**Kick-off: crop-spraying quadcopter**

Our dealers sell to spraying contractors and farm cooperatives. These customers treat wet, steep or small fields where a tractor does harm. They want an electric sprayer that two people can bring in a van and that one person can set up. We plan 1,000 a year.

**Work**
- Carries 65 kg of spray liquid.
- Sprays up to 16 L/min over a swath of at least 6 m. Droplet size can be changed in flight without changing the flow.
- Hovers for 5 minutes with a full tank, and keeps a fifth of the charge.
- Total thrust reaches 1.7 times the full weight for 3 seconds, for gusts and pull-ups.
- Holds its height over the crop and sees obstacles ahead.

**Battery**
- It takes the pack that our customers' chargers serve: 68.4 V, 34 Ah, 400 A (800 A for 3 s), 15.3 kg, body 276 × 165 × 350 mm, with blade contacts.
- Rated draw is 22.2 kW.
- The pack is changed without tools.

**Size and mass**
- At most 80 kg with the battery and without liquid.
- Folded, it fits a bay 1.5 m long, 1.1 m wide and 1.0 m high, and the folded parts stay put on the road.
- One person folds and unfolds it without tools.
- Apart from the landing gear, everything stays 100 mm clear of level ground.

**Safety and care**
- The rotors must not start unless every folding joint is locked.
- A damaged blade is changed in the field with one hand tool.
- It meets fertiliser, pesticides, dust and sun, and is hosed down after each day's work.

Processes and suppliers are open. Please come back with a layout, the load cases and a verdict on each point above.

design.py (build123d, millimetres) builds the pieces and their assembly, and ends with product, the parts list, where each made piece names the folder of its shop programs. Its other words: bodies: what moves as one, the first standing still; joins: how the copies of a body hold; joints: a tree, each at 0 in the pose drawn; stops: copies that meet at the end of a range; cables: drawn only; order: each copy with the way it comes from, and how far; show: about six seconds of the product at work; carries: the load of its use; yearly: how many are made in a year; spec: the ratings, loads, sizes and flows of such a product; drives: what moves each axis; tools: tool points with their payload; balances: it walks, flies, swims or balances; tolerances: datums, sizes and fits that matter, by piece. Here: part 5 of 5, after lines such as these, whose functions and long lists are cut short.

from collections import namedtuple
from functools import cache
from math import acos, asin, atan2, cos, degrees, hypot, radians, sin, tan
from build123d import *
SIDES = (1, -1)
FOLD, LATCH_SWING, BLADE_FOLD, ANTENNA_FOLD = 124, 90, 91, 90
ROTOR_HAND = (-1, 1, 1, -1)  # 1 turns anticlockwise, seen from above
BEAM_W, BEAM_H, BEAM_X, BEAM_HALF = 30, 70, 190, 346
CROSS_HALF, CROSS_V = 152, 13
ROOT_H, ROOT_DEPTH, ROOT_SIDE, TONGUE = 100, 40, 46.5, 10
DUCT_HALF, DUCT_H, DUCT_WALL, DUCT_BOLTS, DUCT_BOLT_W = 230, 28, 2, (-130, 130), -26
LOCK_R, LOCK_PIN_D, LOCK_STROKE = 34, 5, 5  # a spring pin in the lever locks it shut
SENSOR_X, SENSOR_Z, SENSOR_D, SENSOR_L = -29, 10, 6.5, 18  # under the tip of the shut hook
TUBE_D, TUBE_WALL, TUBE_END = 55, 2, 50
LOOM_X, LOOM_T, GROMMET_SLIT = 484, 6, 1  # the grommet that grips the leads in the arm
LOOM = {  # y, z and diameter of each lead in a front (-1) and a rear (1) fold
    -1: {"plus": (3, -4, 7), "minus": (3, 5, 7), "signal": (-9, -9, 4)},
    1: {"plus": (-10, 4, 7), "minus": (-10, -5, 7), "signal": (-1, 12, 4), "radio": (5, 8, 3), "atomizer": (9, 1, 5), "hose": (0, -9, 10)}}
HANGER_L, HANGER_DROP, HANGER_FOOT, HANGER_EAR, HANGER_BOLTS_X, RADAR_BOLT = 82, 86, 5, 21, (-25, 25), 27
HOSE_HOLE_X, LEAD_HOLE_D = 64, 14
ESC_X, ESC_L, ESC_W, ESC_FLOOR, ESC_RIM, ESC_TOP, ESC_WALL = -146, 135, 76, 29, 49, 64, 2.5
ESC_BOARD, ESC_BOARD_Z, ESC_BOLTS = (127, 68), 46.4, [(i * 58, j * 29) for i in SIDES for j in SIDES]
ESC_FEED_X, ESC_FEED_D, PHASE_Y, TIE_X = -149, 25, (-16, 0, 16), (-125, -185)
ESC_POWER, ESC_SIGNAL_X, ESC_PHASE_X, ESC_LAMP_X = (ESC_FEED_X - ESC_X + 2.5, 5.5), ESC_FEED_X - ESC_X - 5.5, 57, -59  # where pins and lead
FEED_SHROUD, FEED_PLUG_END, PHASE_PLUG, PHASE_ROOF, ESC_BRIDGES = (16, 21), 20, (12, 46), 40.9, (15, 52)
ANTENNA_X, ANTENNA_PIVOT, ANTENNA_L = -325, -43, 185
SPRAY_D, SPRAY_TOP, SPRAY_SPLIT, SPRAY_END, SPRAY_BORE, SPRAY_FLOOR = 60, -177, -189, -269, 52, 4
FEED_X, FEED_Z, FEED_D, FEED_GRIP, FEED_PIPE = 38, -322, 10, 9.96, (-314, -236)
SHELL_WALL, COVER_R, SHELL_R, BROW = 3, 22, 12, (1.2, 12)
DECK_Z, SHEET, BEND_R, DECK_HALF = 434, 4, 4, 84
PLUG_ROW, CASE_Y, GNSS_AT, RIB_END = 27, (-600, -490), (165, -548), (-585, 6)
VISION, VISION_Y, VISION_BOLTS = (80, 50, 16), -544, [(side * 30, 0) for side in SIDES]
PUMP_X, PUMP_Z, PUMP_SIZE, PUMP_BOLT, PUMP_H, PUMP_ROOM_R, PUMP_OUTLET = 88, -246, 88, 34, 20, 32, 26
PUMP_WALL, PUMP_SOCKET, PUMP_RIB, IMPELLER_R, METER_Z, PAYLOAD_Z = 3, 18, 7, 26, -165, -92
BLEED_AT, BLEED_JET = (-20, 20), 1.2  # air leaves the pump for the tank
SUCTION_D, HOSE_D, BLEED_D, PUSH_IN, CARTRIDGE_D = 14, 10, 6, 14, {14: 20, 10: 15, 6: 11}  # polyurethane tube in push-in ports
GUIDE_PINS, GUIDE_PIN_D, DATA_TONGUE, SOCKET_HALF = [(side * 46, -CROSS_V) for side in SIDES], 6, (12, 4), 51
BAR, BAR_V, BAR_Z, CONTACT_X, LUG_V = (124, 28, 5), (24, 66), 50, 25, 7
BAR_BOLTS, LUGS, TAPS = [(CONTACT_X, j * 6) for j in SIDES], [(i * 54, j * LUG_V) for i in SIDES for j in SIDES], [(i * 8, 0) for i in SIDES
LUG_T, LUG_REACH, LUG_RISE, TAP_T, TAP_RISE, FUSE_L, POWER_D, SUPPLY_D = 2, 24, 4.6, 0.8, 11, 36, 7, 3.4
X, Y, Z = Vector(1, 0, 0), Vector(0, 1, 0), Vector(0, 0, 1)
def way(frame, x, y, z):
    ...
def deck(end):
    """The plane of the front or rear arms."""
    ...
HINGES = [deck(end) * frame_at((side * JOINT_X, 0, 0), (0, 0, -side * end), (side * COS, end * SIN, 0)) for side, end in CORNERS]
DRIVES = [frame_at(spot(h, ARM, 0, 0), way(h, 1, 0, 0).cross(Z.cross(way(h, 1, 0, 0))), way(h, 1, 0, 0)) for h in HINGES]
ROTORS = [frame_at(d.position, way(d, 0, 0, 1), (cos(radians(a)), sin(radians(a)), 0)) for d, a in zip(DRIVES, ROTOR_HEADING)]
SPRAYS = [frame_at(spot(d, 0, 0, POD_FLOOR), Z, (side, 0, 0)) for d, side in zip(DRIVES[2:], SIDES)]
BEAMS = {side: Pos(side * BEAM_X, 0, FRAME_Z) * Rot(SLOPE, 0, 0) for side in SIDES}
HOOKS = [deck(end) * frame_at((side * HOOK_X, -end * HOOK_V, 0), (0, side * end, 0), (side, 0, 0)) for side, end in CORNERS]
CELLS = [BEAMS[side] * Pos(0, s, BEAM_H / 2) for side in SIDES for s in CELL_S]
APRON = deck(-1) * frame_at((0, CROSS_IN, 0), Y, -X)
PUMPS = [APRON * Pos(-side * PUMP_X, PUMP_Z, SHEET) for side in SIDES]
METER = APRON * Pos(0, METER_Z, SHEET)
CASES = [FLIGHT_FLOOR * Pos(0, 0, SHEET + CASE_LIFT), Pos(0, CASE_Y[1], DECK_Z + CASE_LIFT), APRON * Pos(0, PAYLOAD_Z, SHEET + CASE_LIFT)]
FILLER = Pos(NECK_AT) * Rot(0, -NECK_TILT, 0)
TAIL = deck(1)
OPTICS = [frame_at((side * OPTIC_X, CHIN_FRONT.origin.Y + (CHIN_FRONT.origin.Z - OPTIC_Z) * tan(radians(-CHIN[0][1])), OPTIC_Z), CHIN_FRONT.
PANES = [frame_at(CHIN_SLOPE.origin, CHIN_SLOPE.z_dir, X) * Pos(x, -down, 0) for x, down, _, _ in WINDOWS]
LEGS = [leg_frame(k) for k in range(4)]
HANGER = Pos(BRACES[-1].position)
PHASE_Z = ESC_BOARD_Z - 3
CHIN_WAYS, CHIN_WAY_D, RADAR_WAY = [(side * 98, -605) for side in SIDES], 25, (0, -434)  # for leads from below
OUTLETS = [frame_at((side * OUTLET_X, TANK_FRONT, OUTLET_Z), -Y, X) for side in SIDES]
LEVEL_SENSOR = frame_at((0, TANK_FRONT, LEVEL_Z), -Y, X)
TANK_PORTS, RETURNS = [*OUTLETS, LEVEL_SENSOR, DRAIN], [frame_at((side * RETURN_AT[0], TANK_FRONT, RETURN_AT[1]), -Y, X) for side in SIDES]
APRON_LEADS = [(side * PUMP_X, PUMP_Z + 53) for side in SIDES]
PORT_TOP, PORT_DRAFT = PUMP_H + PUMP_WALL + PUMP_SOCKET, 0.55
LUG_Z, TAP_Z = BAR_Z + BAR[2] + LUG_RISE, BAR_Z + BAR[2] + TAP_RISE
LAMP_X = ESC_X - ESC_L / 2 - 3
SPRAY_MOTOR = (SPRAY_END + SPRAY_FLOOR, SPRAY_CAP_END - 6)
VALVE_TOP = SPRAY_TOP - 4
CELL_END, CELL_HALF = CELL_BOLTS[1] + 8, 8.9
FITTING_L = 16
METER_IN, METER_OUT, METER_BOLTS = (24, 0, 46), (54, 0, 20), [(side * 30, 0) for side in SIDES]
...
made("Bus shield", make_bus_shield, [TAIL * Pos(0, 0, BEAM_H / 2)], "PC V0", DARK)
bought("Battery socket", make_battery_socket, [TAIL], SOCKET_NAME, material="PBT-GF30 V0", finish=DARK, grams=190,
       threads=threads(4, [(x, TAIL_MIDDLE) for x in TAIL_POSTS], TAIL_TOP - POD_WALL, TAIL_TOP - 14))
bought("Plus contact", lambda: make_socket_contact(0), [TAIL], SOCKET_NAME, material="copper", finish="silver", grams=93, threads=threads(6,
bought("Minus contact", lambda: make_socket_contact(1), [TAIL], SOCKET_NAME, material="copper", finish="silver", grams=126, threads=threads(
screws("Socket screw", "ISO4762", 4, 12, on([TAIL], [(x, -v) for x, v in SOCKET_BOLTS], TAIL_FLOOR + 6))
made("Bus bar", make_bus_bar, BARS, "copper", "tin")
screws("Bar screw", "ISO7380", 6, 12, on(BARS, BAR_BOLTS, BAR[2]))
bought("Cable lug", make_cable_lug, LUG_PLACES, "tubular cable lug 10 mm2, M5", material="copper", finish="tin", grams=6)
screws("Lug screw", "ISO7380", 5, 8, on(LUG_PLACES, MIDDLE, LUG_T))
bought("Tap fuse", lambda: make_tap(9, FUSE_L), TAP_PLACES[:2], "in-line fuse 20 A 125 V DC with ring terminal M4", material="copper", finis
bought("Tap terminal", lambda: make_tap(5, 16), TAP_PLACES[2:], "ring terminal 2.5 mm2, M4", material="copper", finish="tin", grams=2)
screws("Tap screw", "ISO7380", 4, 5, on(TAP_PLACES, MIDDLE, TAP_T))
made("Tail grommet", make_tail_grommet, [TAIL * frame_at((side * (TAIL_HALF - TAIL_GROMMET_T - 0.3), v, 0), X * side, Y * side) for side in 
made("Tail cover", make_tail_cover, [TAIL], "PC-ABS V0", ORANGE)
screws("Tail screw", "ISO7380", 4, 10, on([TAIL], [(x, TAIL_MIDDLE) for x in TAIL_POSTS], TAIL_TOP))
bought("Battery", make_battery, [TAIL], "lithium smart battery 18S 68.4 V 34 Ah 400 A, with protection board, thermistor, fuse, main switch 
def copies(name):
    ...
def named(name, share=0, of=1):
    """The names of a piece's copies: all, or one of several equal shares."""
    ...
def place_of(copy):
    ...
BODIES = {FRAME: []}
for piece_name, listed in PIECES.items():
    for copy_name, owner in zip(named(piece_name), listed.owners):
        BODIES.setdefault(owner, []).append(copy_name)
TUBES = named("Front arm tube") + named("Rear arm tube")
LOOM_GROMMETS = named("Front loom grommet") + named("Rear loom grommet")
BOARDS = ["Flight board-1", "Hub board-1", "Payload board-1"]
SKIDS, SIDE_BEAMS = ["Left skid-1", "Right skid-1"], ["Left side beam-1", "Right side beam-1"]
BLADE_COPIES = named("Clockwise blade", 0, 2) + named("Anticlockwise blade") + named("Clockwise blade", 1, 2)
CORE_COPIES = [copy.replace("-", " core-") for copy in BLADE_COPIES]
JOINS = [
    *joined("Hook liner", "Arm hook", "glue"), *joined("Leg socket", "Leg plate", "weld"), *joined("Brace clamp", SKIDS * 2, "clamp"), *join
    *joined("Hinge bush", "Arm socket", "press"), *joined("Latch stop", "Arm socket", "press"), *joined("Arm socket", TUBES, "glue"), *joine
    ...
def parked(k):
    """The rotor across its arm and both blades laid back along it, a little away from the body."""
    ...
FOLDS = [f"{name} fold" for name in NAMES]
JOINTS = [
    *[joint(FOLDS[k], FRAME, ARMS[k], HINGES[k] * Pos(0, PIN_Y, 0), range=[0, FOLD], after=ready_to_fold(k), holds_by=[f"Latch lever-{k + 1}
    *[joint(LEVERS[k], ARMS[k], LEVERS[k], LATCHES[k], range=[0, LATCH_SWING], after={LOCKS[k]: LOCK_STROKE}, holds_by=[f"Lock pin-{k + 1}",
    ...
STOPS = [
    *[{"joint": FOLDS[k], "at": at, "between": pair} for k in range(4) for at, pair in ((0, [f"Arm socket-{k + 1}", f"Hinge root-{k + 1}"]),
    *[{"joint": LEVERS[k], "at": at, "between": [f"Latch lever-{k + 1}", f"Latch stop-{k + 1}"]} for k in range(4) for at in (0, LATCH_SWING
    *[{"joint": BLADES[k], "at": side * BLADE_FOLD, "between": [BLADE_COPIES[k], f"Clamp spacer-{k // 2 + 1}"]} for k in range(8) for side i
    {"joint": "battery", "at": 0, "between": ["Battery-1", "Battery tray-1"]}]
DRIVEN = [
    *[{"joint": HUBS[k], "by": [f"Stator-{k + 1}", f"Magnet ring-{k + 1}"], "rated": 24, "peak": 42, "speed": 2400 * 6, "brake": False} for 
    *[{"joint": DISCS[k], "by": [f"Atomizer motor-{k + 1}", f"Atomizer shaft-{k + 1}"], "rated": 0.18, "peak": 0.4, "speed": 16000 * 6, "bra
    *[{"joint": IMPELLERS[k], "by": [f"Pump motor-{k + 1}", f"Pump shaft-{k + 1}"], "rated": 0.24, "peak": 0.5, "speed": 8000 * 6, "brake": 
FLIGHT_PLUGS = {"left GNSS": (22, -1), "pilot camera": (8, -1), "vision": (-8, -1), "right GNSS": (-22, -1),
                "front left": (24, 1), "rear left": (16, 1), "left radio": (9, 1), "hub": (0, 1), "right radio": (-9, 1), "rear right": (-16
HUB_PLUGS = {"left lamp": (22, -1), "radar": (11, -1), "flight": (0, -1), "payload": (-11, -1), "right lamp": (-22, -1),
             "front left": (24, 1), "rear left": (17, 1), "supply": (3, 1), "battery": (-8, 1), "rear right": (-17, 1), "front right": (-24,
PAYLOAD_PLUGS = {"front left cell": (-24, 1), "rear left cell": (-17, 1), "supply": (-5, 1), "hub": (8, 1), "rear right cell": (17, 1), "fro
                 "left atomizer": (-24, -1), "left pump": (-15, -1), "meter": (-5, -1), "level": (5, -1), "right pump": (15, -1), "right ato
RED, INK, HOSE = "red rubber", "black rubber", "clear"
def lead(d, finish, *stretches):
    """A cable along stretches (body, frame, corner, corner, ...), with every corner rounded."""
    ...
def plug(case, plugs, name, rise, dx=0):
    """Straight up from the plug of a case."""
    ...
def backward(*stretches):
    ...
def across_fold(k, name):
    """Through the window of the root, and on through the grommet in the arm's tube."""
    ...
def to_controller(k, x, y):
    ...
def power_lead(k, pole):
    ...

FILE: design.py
def through_duct(side, x, w):
    return FRAME, BEAMS[side], (side * x, -DUCT_HALF - 36, w), (side * x, DUCT_HALF + 30, w)


def over_crossbeam(x, z=46):
    return FRAME, deck(-1), (x, -10, z), (x, 52, z)


def to_rear_arm(side, x, w, name, lane=0):
    k, z = 2 if side > 0 else 3, LOOM[1][name][1]
    return through_duct(side, x, w), (FRAME, TAIL, (side * (164 + lane), -112 + 7 * lane, -62 + 4 * lane), (side * (164 - lane), -60 - 2 * lane, z)), *across_fold(k, name)


def down_to_duct(side, v):
    return FRAME, deck(-1), (side * 150, v, 20), (side * 162, v + 6, -64)


def out_of_root(k):
    """From a latch's sensor up through the hollow of its root."""
    up = UPSIDE[k]
    return FRAME, HINGES[k], (SENSOR_X, SENSOR_L + 0.2 - ROOT_SIDE, up * SENSOR_Z), (SENSOR_X, -19.5, up * SENSOR_Z), (SENSOR_X, -19.5, up * (ROOT_H / 2 + 10))


def along_beam(side, x):
    """Forward through the top of a side beam."""
    return FRAME, BEAMS[side], (side * x, BEAM_HALF + 10, 25.5), (side * x, -BEAM_HALF - 14, 25.5)


def side_leads(side):
    name, k = ("left", 0) if side > 0 else ("right", 1)
    rear, drive, spray, carrier = k + 2, DRIVES[k + 2], SPRAYS[k], -side
    port_floor = PUMP_H + PUMP_WALL
    return [
        lead(4, INK, plug(0, FLIGHT_PLUGS, f"front {name}", 56), over_crossbeam(side * 62), (FRAME, deck(-1), (side * 128, 68, -10)), *across_fold(k, "signal"), to_controller(k, ESC_SIGNAL_X, 0)),
        lead(4, INK, plug(0, FLIGHT_PLUGS, f"rear {name}", 56), over_crossbeam(side * 50), down_to_duct(side, 66), *to_rear_arm(side, -10, -41, "signal"), to_controller(rear, ESC_SIGNAL_X, 0)),
        lead(3, INK, plug(0, FLIGHT_PLUGS, f"{name} radio", 60), over_crossbeam(side * 42, 50), down_to_duct(side, 72), *to_rear_arm(side, -4, -41, "radio"),
             (ARMS[rear], drive, (ANTENNA_X, 0, 4), (ANTENNA_X, 0, -TUBE_D / 2 + 4))),
        lead(5, INK, plug(2, PAYLOAD_PLUGS, f"{name} atomizer", 54), (FRAME, deck(-1), (side * 160, 82, -100)), *to_rear_arm(side, -9, -54, "atomizer"),
             (ARMS[rear], drive, (-120, 0, -16), (0, 0, -16)), (ARMS[rear], STALKS[k], (0, 0, -8), (5.8, 0, -26), (5.8, 0, -60)), (ARMS[rear], spray, (0, 0, -150), (0, 0, SPRAY_MOTOR[1]))),
        lead(HOSE_D, HOSE, (FRAME, METER, (carrier * (METER_OUT[0] - PUSH_IN), 0, METER_OUT[2]), (carrier * 168, 0, METER_OUT[2])), (FRAME, deck(-1), (side * 186, 62, -92)),
             *to_rear_arm(side, 4, -52, "hose", 2), (ARMS[rear], drive, (-260, 12 * side, -12), (-110, 12 * side, -12), (-20, 6 * side, 12), (HOSE_HOLE_X + 2, 0, 14), (HOSE_HOLE_X, 0, -70)),
             (ARMS[rear], spray, (FEED_X, 0, SPRAY_TOP + 40), (FEED_X, 0, VALVE_TOP - PUSH_IN))),
        lead(SUCTION_D, HOSE, (FRAME, OUTLETS[k], (0, 0, FITTING_L - PUSH_IN), (0, 0, FITTING_L + 19)), (FRAME, PUMPS[k], (0, 0, PORT_TOP + 22), (0, 0, port_floor))),
        lead(HOSE_D, HOSE, (FRAME, PUMPS[k], (0, PUMP_OUTLET, port_floor), (0, PUMP_OUTLET, PORT_TOP + 42)),
             (FRAME, METER, (carrier * METER_IN[0], 0, PORT_TOP + 42), (carrier * METER_IN[0], 0, METER_IN[2] - PUSH_IN))),
        lead(5, INK, plug(2, PAYLOAD_PLUGS, f"{name} pump", 62), (FRAME, APRON, (*APRON_LEADS[1 - k], 60), (*APRON_LEADS[1 - k], -SHEET - 10))),
        lead(3, INK, (FRAME, CELLS[2 * k], (-side * CELL_HALF, 38, 8), (-side * 23, 38, 8), (-side * 23, -130, 8)), (FRAME, deck(-1), (side * 130, 84, 20), (side * 70, 84, -50)), *backward(plug(2, PAYLOAD_PLUGS, f"front {name} cell", 50))),
        lead(3, INK, (FRAME, CELLS[2 * k + 1], (-side * CELL_HALF, 38, 8), (-side * 21, 38, 4), (-side * 21, -40, 0), (-side * 21, -365, 0)), (FRAME, deck(-1), (side * 122, 88, 20), (side * 56, 88, -46)),
             *backward(plug(2, PAYLOAD_PLUGS, f"rear {name} cell", 56))),
        lead(3, INK, (FRAME, OPTICS[k], (0, 0, -40), (0, 0, -54)), (FRAME, VISION_PLACE, (side * 25, -VISION[1] / 2 - 14, -8), (side * 25, -VISION[1] / 2, -8))),
        lead(BLEED_D, HOSE, (FRAME, PUMPS[k], (*BLEED_AT, port_floor), (*BLEED_AT, PORT_TOP + 26)), (FRAME, APRON, (carrier * 112, PUMP_Z + 90, 74)),
             (FRAME, RETURNS[k], (0, 0, FITTING_L + 24), (0, 0, FITTING_L - PUSH_IN))),
        lead(2.5, INK, out_of_root(k), (FRAME, deck(-1), (side * 140, 12, 55), (side * 74, 12, 42), (side * 74, -20, 42)), *backward(plug(1, HUB_PLUGS, f"front {name}", 48))),
        lead(2.5, INK, out_of_root(rear), along_beam(side, -7), (FRAME, deck(-1), (side * 150, 42, 55), (side * 68, 30, 42), (side * 68, -20, 42)), *backward(plug(1, HUB_PLUGS, f"rear {name}", 52))),
        lead(3, INK, (FRAME, PANES[2 - 2 * k], (0, 0, -SHELL_WALL - 18), (0, 0, -SHELL_WALL - 34)), (FRAME, WORLD, (side * 103, -605, 410), (side * 103, -605, 486)), *backward(plug(1, HUB_PLUGS, f"{name} lamp", 56))),
        lead(3, INK, (FRAME, WORLD, (side * (GNSS_AT[0] - 24.6), GNSS_AT[1] + 2, DECK_Z + 7), (side * 124, -540, DECK_Z + 7), (side * 92, -545, DECK_Z + 58)), *backward(plug(0, FLIGHT_PLUGS, f"{name} GNSS", 49))),
        lead(2, INK, (ARMS[rear], drive, (LAMP_X, 0, ESC_BOARD_Z - 2), (ESC_X + ESC_LAMP_X, 0, ESC_BOARD_Z - 2)))]


def supply_lead(side, pole):
    """The thin pair that feeds the hub board (left) or the payload board (right)."""
    start = (FRAME, TAIL, (side * (TAPS[0][0] + (FUSE_L, 16)[pole]), BAR_V[pole], TAP_Z), (side * 185, BAR_V[pole], TAP_Z), (side * 185, -10, 86 + 4 * pole))
    beam = (FRAME, BEAMS[side], (side * (-7 + 4 * pole), BEAM_HALF, 21), (side * (-7 + 4 * pole), -BEAM_HALF - 14, 21))
    dx = side * (2.5 - 5 * pole)
    if side > 0:
        finish = [(FRAME, deck(-1), (160, 48, 46 + 4 * pole)), *backward(plug(1, HUB_PLUGS, "supply", 66, dx), over_crossbeam(dx + 4, 50))]
    else:
        finish = [(FRAME, deck(-1), (-150, 56, 4 * pole), (-30, 76, -30)), *backward(plug(2, PAYLOAD_PLUGS, "supply", 50, dx))]
    return lead(SUPPLY_D, (RED, INK)[pole], start, beam, *finish)


# Supply and signals
#   68 V: battery (400 A, 800 A for 3 s; its electronic switch precharges and cuts the bus) > socket > two bus bars.
#     Four speed controllers on 10 mm2 silicone pairs, each behind a keyed plug: 70 A from the battery in hover, 77 A at the rated torque, 180 A for 3 s.
#       Three phase leads and a plug to each stator (0.212 N m/A): 107 A in hover, 113 A rated, 198 A for 3 s.
#       Their own 12 V feeds the gate drivers and the tail lamps.
#     Two thin pairs of 2.5 mm2, each fused with 20 A at the plus bar.
#     Hub board, on the left thin pair, with a fuse for each of: flight board, left lamp, right lamp, and its own 12 V 1 A (radar, four latch sensors).
#     Payload board, 15 A, on the right thin pair, with a fuse, a PWM line and a speed line to each output: two pumps 3 A, two atomizers 4.5 A.
#       Its 5 V 1 A: load cells, flow meter, level switch. A further fuse gives the flight board a second feed, which the hub passes on.
#   Flight board, on either feed: 5 V 1 A for its logic, compass and two GNSS receivers, 12 V 1 A for the pilot camera, 12 V 1 A for the vision computer, which feeds both optics.
#     Its radios reach the rod antennas by coax.
#   Throttle: a PWM line and a telemetry line from the flight board to each speed controller, where optocouplers isolate both.
#   CAN at 250 kbit/s, with stubs under 1.5 m: flight board > hub board (radar, battery) > payload board. No rotor depends on it.
#   The rotors don't start unless all four latch sensors see their hooks. Rotors have no encoder or brake; vanes on each bell cool its motor.
#   There is no stop button: the battery's switch and the remote control stop the drives.
#   The boards are coated and the speed controllers potted; neither this nor the plugs at lamps, cameras and sensors is drawn
CABLES = [
    *[power_lead(k, pole) for k in range(4) for pole in (0, 1)],
    *[lead(6, INK, (ARMS[k], DRIVES[k], (ESC_X + ESC_PHASE_X + PHASE_PLUG[0] / 2, y, PHASE_ROOF - 5), (-50, y, PHASE_Z))) for k in range(4) for y in PHASE_Y],
    *[supply_lead(side, pole) for side in SIDES for pole in (0, 1)],
    *side_leads(1), *side_leads(-1),
    lead(5, INK, plug(0, FLIGHT_PLUGS, "hub", 56), *backward(plug(1, HUB_PLUGS, "flight", 74))),
    lead(3, INK, (FRAME, TAIL, (-SOCKET_HALF, -CROSS_V, 56), (-150, -CROSS_V, 58), (-186, -30, 60)), along_beam(-1, -3), (FRAME, deck(-1), (-150, 48, 52), (-30, 40, 42), (-30, -20, 42)),
         *backward(plug(1, HUB_PLUGS, "battery", 56))),
    lead(3, INK, (FRAME, VISION_PLACE, (-VISION[0] / 2, -15, -8), (-66, -15, -8)), (FRAME, WORLD, (-95, -603, 410), (-95, -603, 500)), *backward(plug(0, FLIGHT_PLUGS, "vision", 54))),
    lead(4, INK, plug(1, HUB_PLUGS, "payload", 62), over_crossbeam(-14), (FRAME, deck(-1), (-14, 80, 20)), *backward(plug(2, PAYLOAD_PLUGS, "hub", 52))),
    lead(4, INK, plug(1, HUB_PLUGS, "radar", 52), (FRAME, WORLD, (*RADAR_WAY, DECK_Z + 54), (*RADAR_WAY, 400), (3, -418, 330)), (FRAME, HANGER, (0, 42, -40), (0, 42, -HANGER_DROP))),
    lead(3, INK, (FRAME, PANES[1], (0, 0, -SHELL_WALL - 24), (0, 0, -SHELL_WALL - 38)), (FRAME, WORLD, (98, -599, 410), (98, -599, 500)), *backward(plug(0, FLIGHT_PLUGS, "pilot camera", 54))),
    lead(3, INK, plug(2, PAYLOAD_PLUGS, "meter", 52), (FRAME, METER, (-5, 6, 52), (-5, 6, 32))),
    lead(3, INK, plug(2, PAYLOAD_PLUGS, "level", 62), (FRAME, LEVEL_SENSOR, (0, 0, FITTING_L + 16), (0, 0, FITTING_L)))]

# ---------------------------------------------------------------- order of assembly


def put(names, heading=Z, travel=None, frame=None):
    """Steps that bring each copy in from heading, which is given in the copy's own coordinates unless a frame is named."""
    steps = {}
    for copy in named(names) if isinstance(names, str) else names:
        direction = way(place_of(copy) if frame is None else frame, *heading)
        steps.setdefault(tuple(round(v, 5) for v in direction), []).append(copy)
    return [{"put": together, "from": list(direction), "travel": travel or 60} for direction, together in steps.items()]

def screw_in(name, share=0, of=1, travel=None):
    size = PIECES[name].facts["bought"].partition("x")[2]
    return put(named(name, share, of), Z, travel or (int(size) + 2 if size.isdigit() else 14))


def built(label, steps, frame, heading, travel):
    """Steps that are done on the bench, and the step that brings the group in."""
    return [{"group": label, "steps": [step for some in steps for step in some]}, {"put": ["@" + label], "from": way(frame, *heading), "travel": travel}]


def first(*names):
    return [{"put": list(names)}]


def skid_steps(k):
    legs, steps = (k, k + 2), [first(SKIDS[k])]
    for n in legs:
        steps.append(put(named("Brace clamp", n, 4), Z, 380))
        steps.append(built(f"leg socket {n + 1}", [first(f"Leg plate-{n + 1}"), put(named("Leg socket", n, 4), -Z, 30)], LEGS[n], Z, 70))
    plate_screws = [{"put": [screw], "path": [way(place_of(screw), 0, 0, 80), X * (SIDES[k] * aside), -Z * 520]} for n in legs for screw, aside in zip(named("Leg plate screw", n, 4), (120, 120, -60))]
    return [*built(f"skid {k + 1}", steps, deck(1), -Z, 60), *plate_screws, *[step for n in legs for name in ("Leg bolt", "Leg nut") for step in screw_in(name, n, 4)]]


def motor_steps(k):
    def mine(name):
        return named(name, k, 4)

    rings = [[outer, inner] for outer, inner in zip(mine("Bearing outer ring"), mine("Bearing inner ring"))]
    rotor = [first(*mine("Rotor bell")), put(mine("Magnet ring"), -Z), put(mine("Motor shaft"), Z, 80)]
    return built(f"motor {k + 1}", [
        first(*mine("Motor base")), put(rings[1], -Z), put(mine("Bearing spacer"), -Z), put(mine("Inner spacer"), -Z), put(rings[0], -Z), put(mine("Stator")), built(f"bell {k + 1}", rotor, DRIVES[k], Z, 80),
        put(mine("Circlip"), -Z, 15), put(mine("Bearing cover"), -Z, 15), screw_in("Bearing cover screw", k, 4), put(mine("Cooling cover"), Z, 20), screw_in("Cooling cover screw", k, 4)], DRIVES[k], Z, 30)


def atomizer_steps(k):
    def mine(name):
        return named(name, k, 2)

    chamber = [first(*mine("Feed chamber")), put(mine("Atomizer seal"), -Z, 10), put(mine("Feed tee"), X, 15)]
    return built(f"atomizer {k + 1}", [
        first(*mine("Atomizer body")), put(mine("Atomizer motor") + mine("Atomizer shaft"), Z, 170), built(f"chamber {k + 1}", chamber, SPRAYS[k], -Z, 90), screw_in("Chamber screw", k, 2),
        put(mine("Spray disc"), -Z, 25), screw_in("Disc screw", k, 2), put(mine("Feed pipe"), Z, 140), put(mine("Check valve"), Z, 80), put(mine("Atomizer cap"), Z, 25), screw_in("Atomizer screw", k, 2),
        put(mine("Hose guide"), Z, 10), screw_in("Guide screw", k, 2), put(mine("Stalk"), Z, 30), screw_in("Stalk set screw", k, 2)], SPRAYS[k], -Z, 35)


def arm_steps(k):
    def mine(name):
        return named(name, k, 4)

    bushes = mine("Hinge bush")
    socket = [first(*mine("Arm socket")), put(bushes, Z, 45), put(mine("Latch stop"), Z, 20), put(mine("Socket bush"), -Z, 18)]
    board = built(f"board {k + 1}", [first(*mine("ESC board")), put(mine("Feed header") + mine("Phase header"), -Z, 8)], DRIVES[k], -Z, 10)
    controller = [first(*mine("ESC lid")), put(mine("Thermal pad"), -Z, 10), board, put(mine("ESC tray"), -Z, 20), screw_in("ESC screw", k, 4)]
    mount = built(f"mount {k + 1}", [first(*mine("Motor mount")), put(mine("Mount pin"), Z, 15)], DRIVES[k], Z, 40)
    steps = [first(TUBES[k]), put([LOOM_GROMMETS[k]], -X, LOOM_X, HINGES[k]), built(f"socket {k + 1}", socket, HINGES[k], -X, 95), screw_in("Tube screw", k, 4), screw_in("Collar screw", k, 4),
             mount, motor_steps(k), put(mine("Clamp cap"), -Z, 40), screw_in("Mount screw", k, 4), put(mine("Feed plug") + mine("Phase plug"), Z, 15),
             built(f"controller {k + 1}", controller, DRIVES[k], Z, 20), [{"put": mine("ESC strap"), "in_place": "tied"}]]
    if k < 2:
        steps += [put(mine("Pod"), -Z, 105), screw_in("Front pod screw", k, 2)]
    else:
        n = k - 2
        steps += [put(named("Lead bush", n, 2), -Z, 15), put(mine("Pod"), -Z, 105), put(named("Stalk mount", n, 2), -Z, 20), screw_in("Rear pod screw", n, 2), put(named("Tail lamp", n, 2), Z, 20),
                  put(named("Antenna base", n, 2) + named("Antenna rod", n, 2), -Z, 15), atomizer_steps(n), screw_in("Stalk bolt", n, 2), screw_in("Stalk nut", n, 2)]
    return [*built(ARMS[k], steps, HINGES[k], X, 45), *put(mine("Hinge washer"), Z, 10), *put(mine("Hinge pin"), Z, 120), *screw_in("Hinge nut", k, 4, 20), *put(mine("Latch lever"), -Y, 20, HINGES[k]),
            *put(mine("Latch spring"), Z, 10), *put(mine("Latch washer"), Z, 10), *put(mine("Latch pivot"), Z, 32), *put(mine("Latch catch"), Z, 15), *put(mine("Catch screw"), Z, 36),
            *put(mine("Lock body") + mine("Lock pin"), Z, 18)]


def rotor_steps(k):
    def mine(name):
        return named(name, k, 4)

    plates, washers = mine("Clamp plate"), mine("Blade washer")
    blades = [step for n in (2 * k, 2 * k + 1) for step in built(BLADES[n], [first(CORE_COPIES[n]), put([BLADE_COPIES[n]], Z, 35)], ROTORS[k], Z, 35)]
    return [*put(mine("Blade nut"), -Z, 15), *put(plates[:1], Z, 20), *put(mine("Clamp spacer"), Z, 20), *put(mine("Blade sleeve"), Z, 30), *put(washers[::2], Z, 30), *blades,
            *put(washers[1::2], Z, 20), *put(plates[1:], Z, 20), *screw_in("Clamp screw", k, 4), *screw_in("Blade bolt", k, 4)]


def case_steps(k):
    board = built(f"cased board {k + 1}", [first(BOARDS[k]), put(named("Case header", k, 3), Z, 8)], CASES[k], -Z, 25)
    case = [first(f"Board case-{k + 1}"), screw_in("Case breather", k, 3), board, screw_in("Board screw", k, 3), put(named("Case gasket", k, 3), -Z, 10)]
    return [*built(f"case {k + 1}", case, CASES[k], Z, 30), *screw_in("Case screw", k, 3), *put(named("Case plug", k, 3), Z, 12), *screw_in("Plug screw", k, 3)]


def pump_steps(k):
    def mine(name):
        return named(name, k, 2)

    return [*put(mine("Pump motor") + mine("Pump shaft"), -Z, 25), *built(f"pump body {k + 1}", [first(*mine("Pump body")), put(mine("Pump seal"), -Z, 12)], PUMPS[k], Z, 20),
            *put(mine("Impeller"), Z, 20), *screw_in("Impeller screw", k, 2), *put(mine("Pump O-ring"), Z, 8),
            *built(f"pump cover {k + 1}", [first(*mine("Pump cover")), put(mine("Inlet cartridge") + mine("Outlet cartridge") + mine("Bleed cartridge"), Z, 22)], PUMPS[k], Z, 10), *screw_in("Pump screw", k, 2)]


CHIN_STEPS = [first("Lower shell-1"), put("Work lamp", -Z, 200), put("Pilot camera", -Z, 200), screw_in("Window screw"), put("Optic", Z, 45), put("Optic nut", Z, 42)]
DOWN_THE_LEGS = [-(way(LEGS[k], 0, 0, 1) + way(LEGS[k + 1], 0, 0, 1)).normalized() for k in (0, 2)]
ORDER = [
    *first("Crossbeam-1"), *put(named("Hinge root", 0, 2), -Y, 70, deck(-1)), *screw_in("Crossbeam screw", 0, 2, 42),
    *[step for k, side in enumerate(SIDES) for step in built(f"side beam {k + 1}", [first(SIDE_BEAMS[k]), put(named("Beam grommet", k, 2), Z, 10)], WORLD, X * -side, 40)],
    *built("rear yoke", [first("Crossbeam-2"), put(named("Hinge root", 1, 2), Y, 70, TAIL), screw_in("Crossbeam screw", 1, 2, 42)], TAIL, Y, 100), *put("Crossbeam pin", Z, 20), *put("Side beam pin", Z, 20),
    *screw_in("Side beam screw", travel=42), *put("Latch sensor", Z, 22), *put("Root bush", Z, 45),
    *put("Cable duct", -X, 40), *screw_in("Duct screw"),
    *[step for k in range(4) for step in built(f"hook {k + 1}", [first(f"Arm hook-{k + 1}"), put([f"Hook liner-{k + 1}"], Z, 25)], HOOKS[k], X, 30)], *screw_in("Hook screw"),
    *skid_steps(0), *skid_steps(1),
    *built("front brace", [first("Radar hanger-1"), put("Radar", -Z, 20), screw_in("Radar screw"), put("Front brace", X, 230)], WORLD, DOWN_THE_LEGS[0], 45),
    *put("Rear brace", DOWN_THE_LEGS[1], 45, WORLD),
    *screw_in("Brace screw"), *screw_in("Hanger screw"), *screw_in("Hanger nut"),
    *built("pump module", [first("Pump carrier-1"), put(named("Small grommet")[:2], Z, 10), pump_steps(0), pump_steps(1), put("Flow meter", Z, 20), screw_in("Meter screw"), case_steps(2)], APRON, Z, 80), *screw_in("Carrier screw"),
    *built("battery bay", [first("Battery tray-1"), put("Battery rail", -X, 15), screw_in("Rail screw")], TAIL, -Y, 40), *screw_in("Tray screw"),
    *put("Bus shield", Z, 20), *put(["Battery socket-1", "Plus contact-1", "Minus contact-1"], Z, 20), *screw_in("Socket screw"),
    *put("Bus bar", Z, 40), *screw_in("Bar screw"), *put("Tap fuse", Z, 20), *put("Tap terminal", Z, 20), *screw_in("Tap screw"),
    *[step for k in range(4) for step in arm_steps(k)],
    *put("Cable lug", Z, 15), *screw_in("Lug screw"), *put("Tail grommet", Y, 20), *put("Tail cover", Z, 50), *screw_in("Tail screw"),
    *put("Load cell", Z, 20), *screw_in("Cell screw"),
    *built("tank module", [first("Tank-1"), put("Tank foot", -Z, 20), put("Tank port", Z, 10), put("Return port", Z, 10),
                            put("Tank outlet", Z, 40), put("Level sensor", Z, 68), put("Drain plug", Z, 16), put("Filter basket", Z, 80),
                            built("cap", [first("Filler cap-1"), put("Cap gasket", -Z, 30), put("Vent valve", Z, 10)], FILLER, Z, 30)], WORLD, Z, 480),
    *screw_in("Foot screw"),
    *built("nose", [first("Nose deck-1"), put("Deck rib", -Y + Z, 30, WORLD), put("Vision computer", -Z, 10), screw_in("Vision screw"),
                    put(["Small grommet-3", *named("Large grommet")], Z, 10), put("GNSS antenna", Z, 20), screw_in("GNSS nut"), put("Upper pillar", Z, 15),
                    put("Lower pillar", -Z, 15), built("chin", CHIN_STEPS, WORLD, -Z, 200), screw_in("Shell screw")], WORLD, -Y, 320),
    *screw_in("Deck screw"), *put("Damper", Z, 10), *put("Case floor", Z, 20), *screw_in("Damper screw"),
    *case_steps(0), *case_steps(1), *put("Nose cover", Z, 160), *screw_in("Cover screw"),
    *[step for k in range(4) for step in rotor_steps(k)],
    *put("Battery", Z, 360), *built("plunger", [first("Plunger body-1", "Plunger pin-1"), put("Plunger nut", -Z, 18)], PLUNGER, Z, 15)]

# ---------------------------------------------------------------- the product

SPIN = 1440
AT_WORK = {**{hub: hand * SPIN for hub, hand in zip(HUBS, ROTOR_HAND)}, **{name: -3 * SPIN for name in DISCS}, **{name: 3 * SPIN for name in IMPELLERS}}
PARKED = {name: value + AT_WORK.get(name, 0) for k in range(4) for name, value in parked(k).items()}

product = {
    "name": "HD580 crop-spraying quadcopter",
    "yearly": 1000,
    "pieces": {name: listed.facts for name, listed in PIECES.items()},
    "bodies": BODIES,
    "joins": JOINS,
    "joints": JOINTS,
    "stops": STOPS,
    "drives": DRIVEN,
    "tools": [{"on": "Tank-1", "at": [0, -50, 470], "payload_kg": 65}],
    "balances": True,
    "cables": CABLES,
    "order": ORDER,
    "show": [
        {"move": AT_WORK, "light": True, "seconds": 3.2, "steady": True},
        {"move": {name: LOCK_STROKE for name in LOCKS}, "seconds": 0.3},
        {"move": {**PARKED, **{name: LATCH_SWING for name in LEVERS}, **{name: ANTENNA_FOLD for name in RODS}}, "seconds": 1},
        {"move": {name: FOLD for name in FOLDS[:2]}, "seconds": 1},
        {"move": {name: FOLD for name in FOLDS[2:]}, "seconds": 1}],
    "tolerances": {"together": [["Hinge root", beam] for beam in ("Crossbeam", "Left side beam", "Right side beam")]},  # the dowels' holes are reamed through both, once they are screwed up
    "carries": [{"on": named("Tank foot"), "newtons": 650}],
    "spec": {
        "grams": 66000,
        "volts": 68.4, "watts": 22200,  # four rotors at their rated 77 A, and 16 A for pumps, atomizers, lamps and boards
        "loads": [{"on": f"Motor mount-{k + 1}", "newtons": 660, "way": [0, 0, 1]} for k in range(4)]},
}

if __name__ == "__main__":
    assembly = Compound(children=[
        *copies("Hinge root"),  # Hinge root
        *copies("Crossbeam"),  # Crossbeam
        *copies("Left side beam"),  # Left side beam
        *copies("Right side beam"),  # Right side beam
        *copies("Crossbeam screw"),  # Crossbeam screw
        *copies("Side beam screw"),  # Side beam screw
        *copies("Crossbeam pin"),  # Crossbeam pin
        *copies("Side beam pin"),  # Side beam pin
        *copies("Root bush"),  # Root bush
        *copies("Latch sensor"),  # Latch sensor
        *copies("Beam grommet"),  # Beam grommet
        *copies("Cable duct"),  # Cable duct
        *copies("Duct screw"),  # Duct screw
        *copies("Arm hook"),  # Arm hook
        *copies("Hook liner"),  # Hook liner
        *copies("Hook screw"),  # Hook screw
        *copies("Leg plate"),  # Leg plate
        *copies("Leg socket"),  # Leg socket
        *copies("Leg plate screw"),  # Leg plate screw
        *copies("Left skid"),  # Left skid
        *copies("Right skid"),  # Right skid
        *copies("Leg bolt"),  # Leg bolt
        *copies("Leg nut"),  # Leg nut
        *copies("Front brace"),  # Front brace
        *copies("Rear brace"),  # Rear brace
        *copies("Brace clamp"),  # Brace clamp
        *copies("Brace screw"),  # Brace screw
        *copies("Radar hanger"),  # Radar hanger
        *copies("Hanger screw"),  # Hanger screw
        *copies("Hanger nut"),  # Hanger nut
        *copies("Radar"),  # Radar
        *copies("Radar screw"),  # Radar screw
        *copies("Arm socket"),  # Arm socket
        *copies("Socket bush"),  # Socket bush
        *copies("Hinge bush"),  # Hinge bush
        *copies("Hinge washer"),  # Hinge washer
        *copies("Hinge pin"),  # Hinge pin
        *copies("Hinge nut"),  # Hinge nut
        *copies("Latch lever"),  # Latch lever
        *copies("Lock body"),  # Lock body
        *copies("Lock pin"),  # Lock pin
        *copies("Latch pivot"),  # Latch pivot
        *copies("Latch catch"),  # Latch catch
        *copies("Catch screw"),  # Catch screw
        *copies("Latch spring"),  # Latch spring
        *copies("Latch washer"),  # Latch washer
        *copies("Latch stop"),  # Latch stop
        *copies("Collar screw"),  # Collar screw
        *copies("Tube screw"),  # Tube screw
        *copies("Front arm tube"),  # Front arm tube
        *copies("Rear arm tube"),  # Rear arm tube
        *copies("Front loom grommet"),  # Front loom grommet
        *copies("Rear loom grommet"),  # Rear loom grommet
        *copies("Motor mount"),  # Motor mount
        *copies("Mount pin"),  # Mount pin
        *copies("Clamp cap"),  # Clamp cap
        *copies("Lead bush"),  # Lead bush
        *copies("Mount screw"),  # Mount screw
        *copies("Motor base"),  # Motor base
        *copies("Stator"),  # Stator
        *copies("Magnet ring"),  # Magnet ring
        *copies("Bearing outer ring"),  # Bearing outer ring
        *copies("Bearing inner ring"),  # Bearing inner ring
        *copies("Bearing spacer"),  # Bearing spacer
        *copies("Inner spacer"),  # Inner spacer
        *copies("Bearing cover"),  # Bearing cover
        *copies("Bearing cover screw"),  # Bearing cover screw
        *copies("Motor shaft"),  # Motor shaft
        *copies("Circlip"),  # Circlip
        *copies("Rotor bell"),  # Rotor bell
        *copies("Cooling cover"),  # Cooling cover
        *copies("Cooling cover screw"),  # Cooling cover screw
        *copies("Clamp plate"),  # Clamp plate
        *copies("Clamp spacer"),  # Clamp spacer
        *copies("Clamp screw"),  # Clamp screw
        *copies("Blade sleeve"),  # Blade sleeve
        *copies("Blade washer"),  # Blade washer
        *copies("Blade bolt"),  # Blade bolt
        *copies("Blade nut"),  # Blade nut
        *copies("Clockwise blade"),  # Clockwise blade
        *copies("Clockwise blade core"),  # Clockwise blade core
        *copies("Anticlockwise blade"),  # Anticlockwise blade
        *copies("Anticlockwise blade core"),  # Anticlockwise blade core
        *copies("Pod"),  # Pod
        *copies("Front pod screw"),  # Front pod screw
        *copies("Rear pod screw"),  # Rear pod screw
        *copies("Feed plug"),  # Feed plug
        *copies("Feed header"),  # Feed header
        *copies("Phase plug"),  # Phase plug
        *copies("Phase header"),  # Phase header
        *copies("ESC tray"),  # ESC tray
        *copies("ESC board"),  # ESC board
        *copies("Thermal pad"),  # Thermal pad
        *copies("ESC lid"),  # ESC lid
        *copies("ESC screw"),  # ESC screw
        *copies("ESC strap"),  # ESC strap
        *copies("Tail lamp"),  # Tail lamp
        *copies("Antenna base"),  # Antenna base
        *copies("Antenna rod"),  # Antenna rod
        *copies("Stalk mount"),  # Stalk mount
        *copies("Stalk"),  # Stalk
        *copies("Stalk bolt"),  # Stalk bolt
        *copies("Stalk nut"),  # Stalk nut
        *copies("Atomizer cap"),  # Atomizer cap
        *copies("Stalk set screw"),  # Stalk set screw
        *copies("Atomizer body"),  # Atomizer body
        *copies("Atomizer screw"),  # Atomizer screw
        *copies("Atomizer motor"),  # Atomizer motor
        *copies("Atomizer shaft"),  # Atomizer shaft
        *copies("Feed chamber"),  # Feed chamber
        *copies("Atomizer seal"),  # Atomizer seal
        *copies("Chamber screw"),  # Chamber screw
        *copies("Spray disc"),  # Spray disc
        *copies("Disc screw"),  # Disc screw
        *copies("Feed tee"),  # Feed tee
        *copies("Feed pipe"),  # Feed pipe
        *copies("Check valve"),  # Check valve
        *copies("Hose guide"),  # Hose guide
        *copies("Guide screw"),  # Guide screw
        *copies("Nose deck"),  # Nose deck
        *copies("Deck rib"),  # Deck rib
        *copies("Deck screw"),  # Deck screw
        *copies("Damper"),  # Damper
        *copies("Case floor"),  # Case floor
        *copies("Damper screw"),  # Damper screw
        *copies("Board case"),  # Board case
        *copies("Case breather"),  # Case breather
        *copies("Flight board"),  # Flight board
        *copies("Hub board"),  # Hub board
        *copies("Payload board"),  # Payload board
        *copies("Board screw"),  # Board screw
        *copies("Case gasket"),  # Case gasket
        *copies("Case header"),  # Case header
        *copies("Case plug"),  # Case plug
        *copies("Plug screw"),  # Plug screw
        *copies("Case screw"),  # Case screw
        *copies("GNSS antenna"),  # GNSS antenna
        *copies("GNSS nut"),  # GNSS nut
        *copies("Lower pillar"),  # Lower pillar
        *copies("Upper pillar"),  # Upper pillar
        *copies("Lower shell"),  # Lower shell
        *copies("Shell screw"),  # Shell screw
        *copies("Optic"),  # Optic
        *copies("Vision computer"),  # Vision computer
        *copies("Vision screw"),  # Vision screw
        *copies("Optic nut"),  # Optic nut
        *copies("Work lamp"),  # Work lamp
        *copies("Pilot camera"),  # Pilot camera
        *copies("Window screw"),  # Window screw
        *copies("Nose cover"),  # Nose cover
        *copies("Cover screw"),  # Cover screw
        *copies("Load cell"),  # Load cell
        *copies("Cell screw"),  # Cell screw
        *copies("Tank"),  # Tank
        *copies("Tank foot"),  # Tank foot
        *copies("Foot screw"),  # Foot screw
        *copies("Tank port"),  # Tank port
        *copies("Tank outlet"),  # Tank outlet
        *copies("Level sensor"),  # Level sensor
        *copies("Drain plug"),  # Drain plug
        *copies("Return port"),  # Return port
        *copies("Filter basket"),  # Filter basket
        *copies("Filler cap"),  # Filler cap
        *copies("Cap gasket"),  # Cap gasket
        *copies("Vent valve"),  # Vent valve
        *copies("Pump carrier"),  # Pump carrier
        *copies("Small grommet"),  # Small grommet
        *copies("Large grommet"),  # Large grommet
        *copies("Carrier screw"),  # Carrier screw
        *copies("Pump motor"),  # Pump motor
        *copies("Pump shaft"),  # Pump shaft
        *copies("Pump body"),  # Pump body
        *copies("Pump seal"),  # Pump seal
        *copies("Impeller"),  # Impeller
        *copies("Impeller screw"),  # Impeller screw
        *copies("Pump O-ring"),  # Pump O-ring
        *copies("Pump cover"),  # Pump cover
        *copies("Inlet cartridge"),  # Inlet cartridge
        *copies("Outlet cartridge"),  # Outlet cartridge
        *copies("Bleed cartridge"),  # Bleed cartridge
        *copies("Pump screw"),  # Pump screw
        *copies("Flow meter"),  # Flow meter
        *copies("Meter screw"),  # Meter screw
        *copies("Battery tray"),  # Battery tray
        *copies("Tray screw"),  # Tray screw
        *copies("Battery rail"),  # Battery rail
        *copies("Rail screw"),  # Rail screw
        *copies("Plunger body"),  # Plunger body
        *copies("Plunger pin"),  # Plunger pin
        *copies("Plunger nut"),  # Plunger nut
        *copies("Bus shield"),  # Bus shield
        *copies("Battery socket"),  # Battery socket
        *copies("Plus contact"),  # Plus contact
        *copies("Minus contact"),  # Minus contact
        *copies("Socket screw"),  # Socket screw
        *copies("Bus bar"),  # Bus bar
        *copies("Bar screw"),  # Bar screw
        *copies("Cable lug"),  # Cable lug
        *copies("Lug screw"),  # Lug screw
        *copies("Tap fuse"),  # Tap fuse
        *copies("Tap terminal"),  # Tap terminal
        *copies("Tap screw"),  # Tap screw
        *copies("Tail grommet"),  # Tail grommet
        *copies("Tail cover"),  # Tail cover
        *copies("Tail screw"),  # Tail screw
        *copies("Battery"),  # Battery
    ])
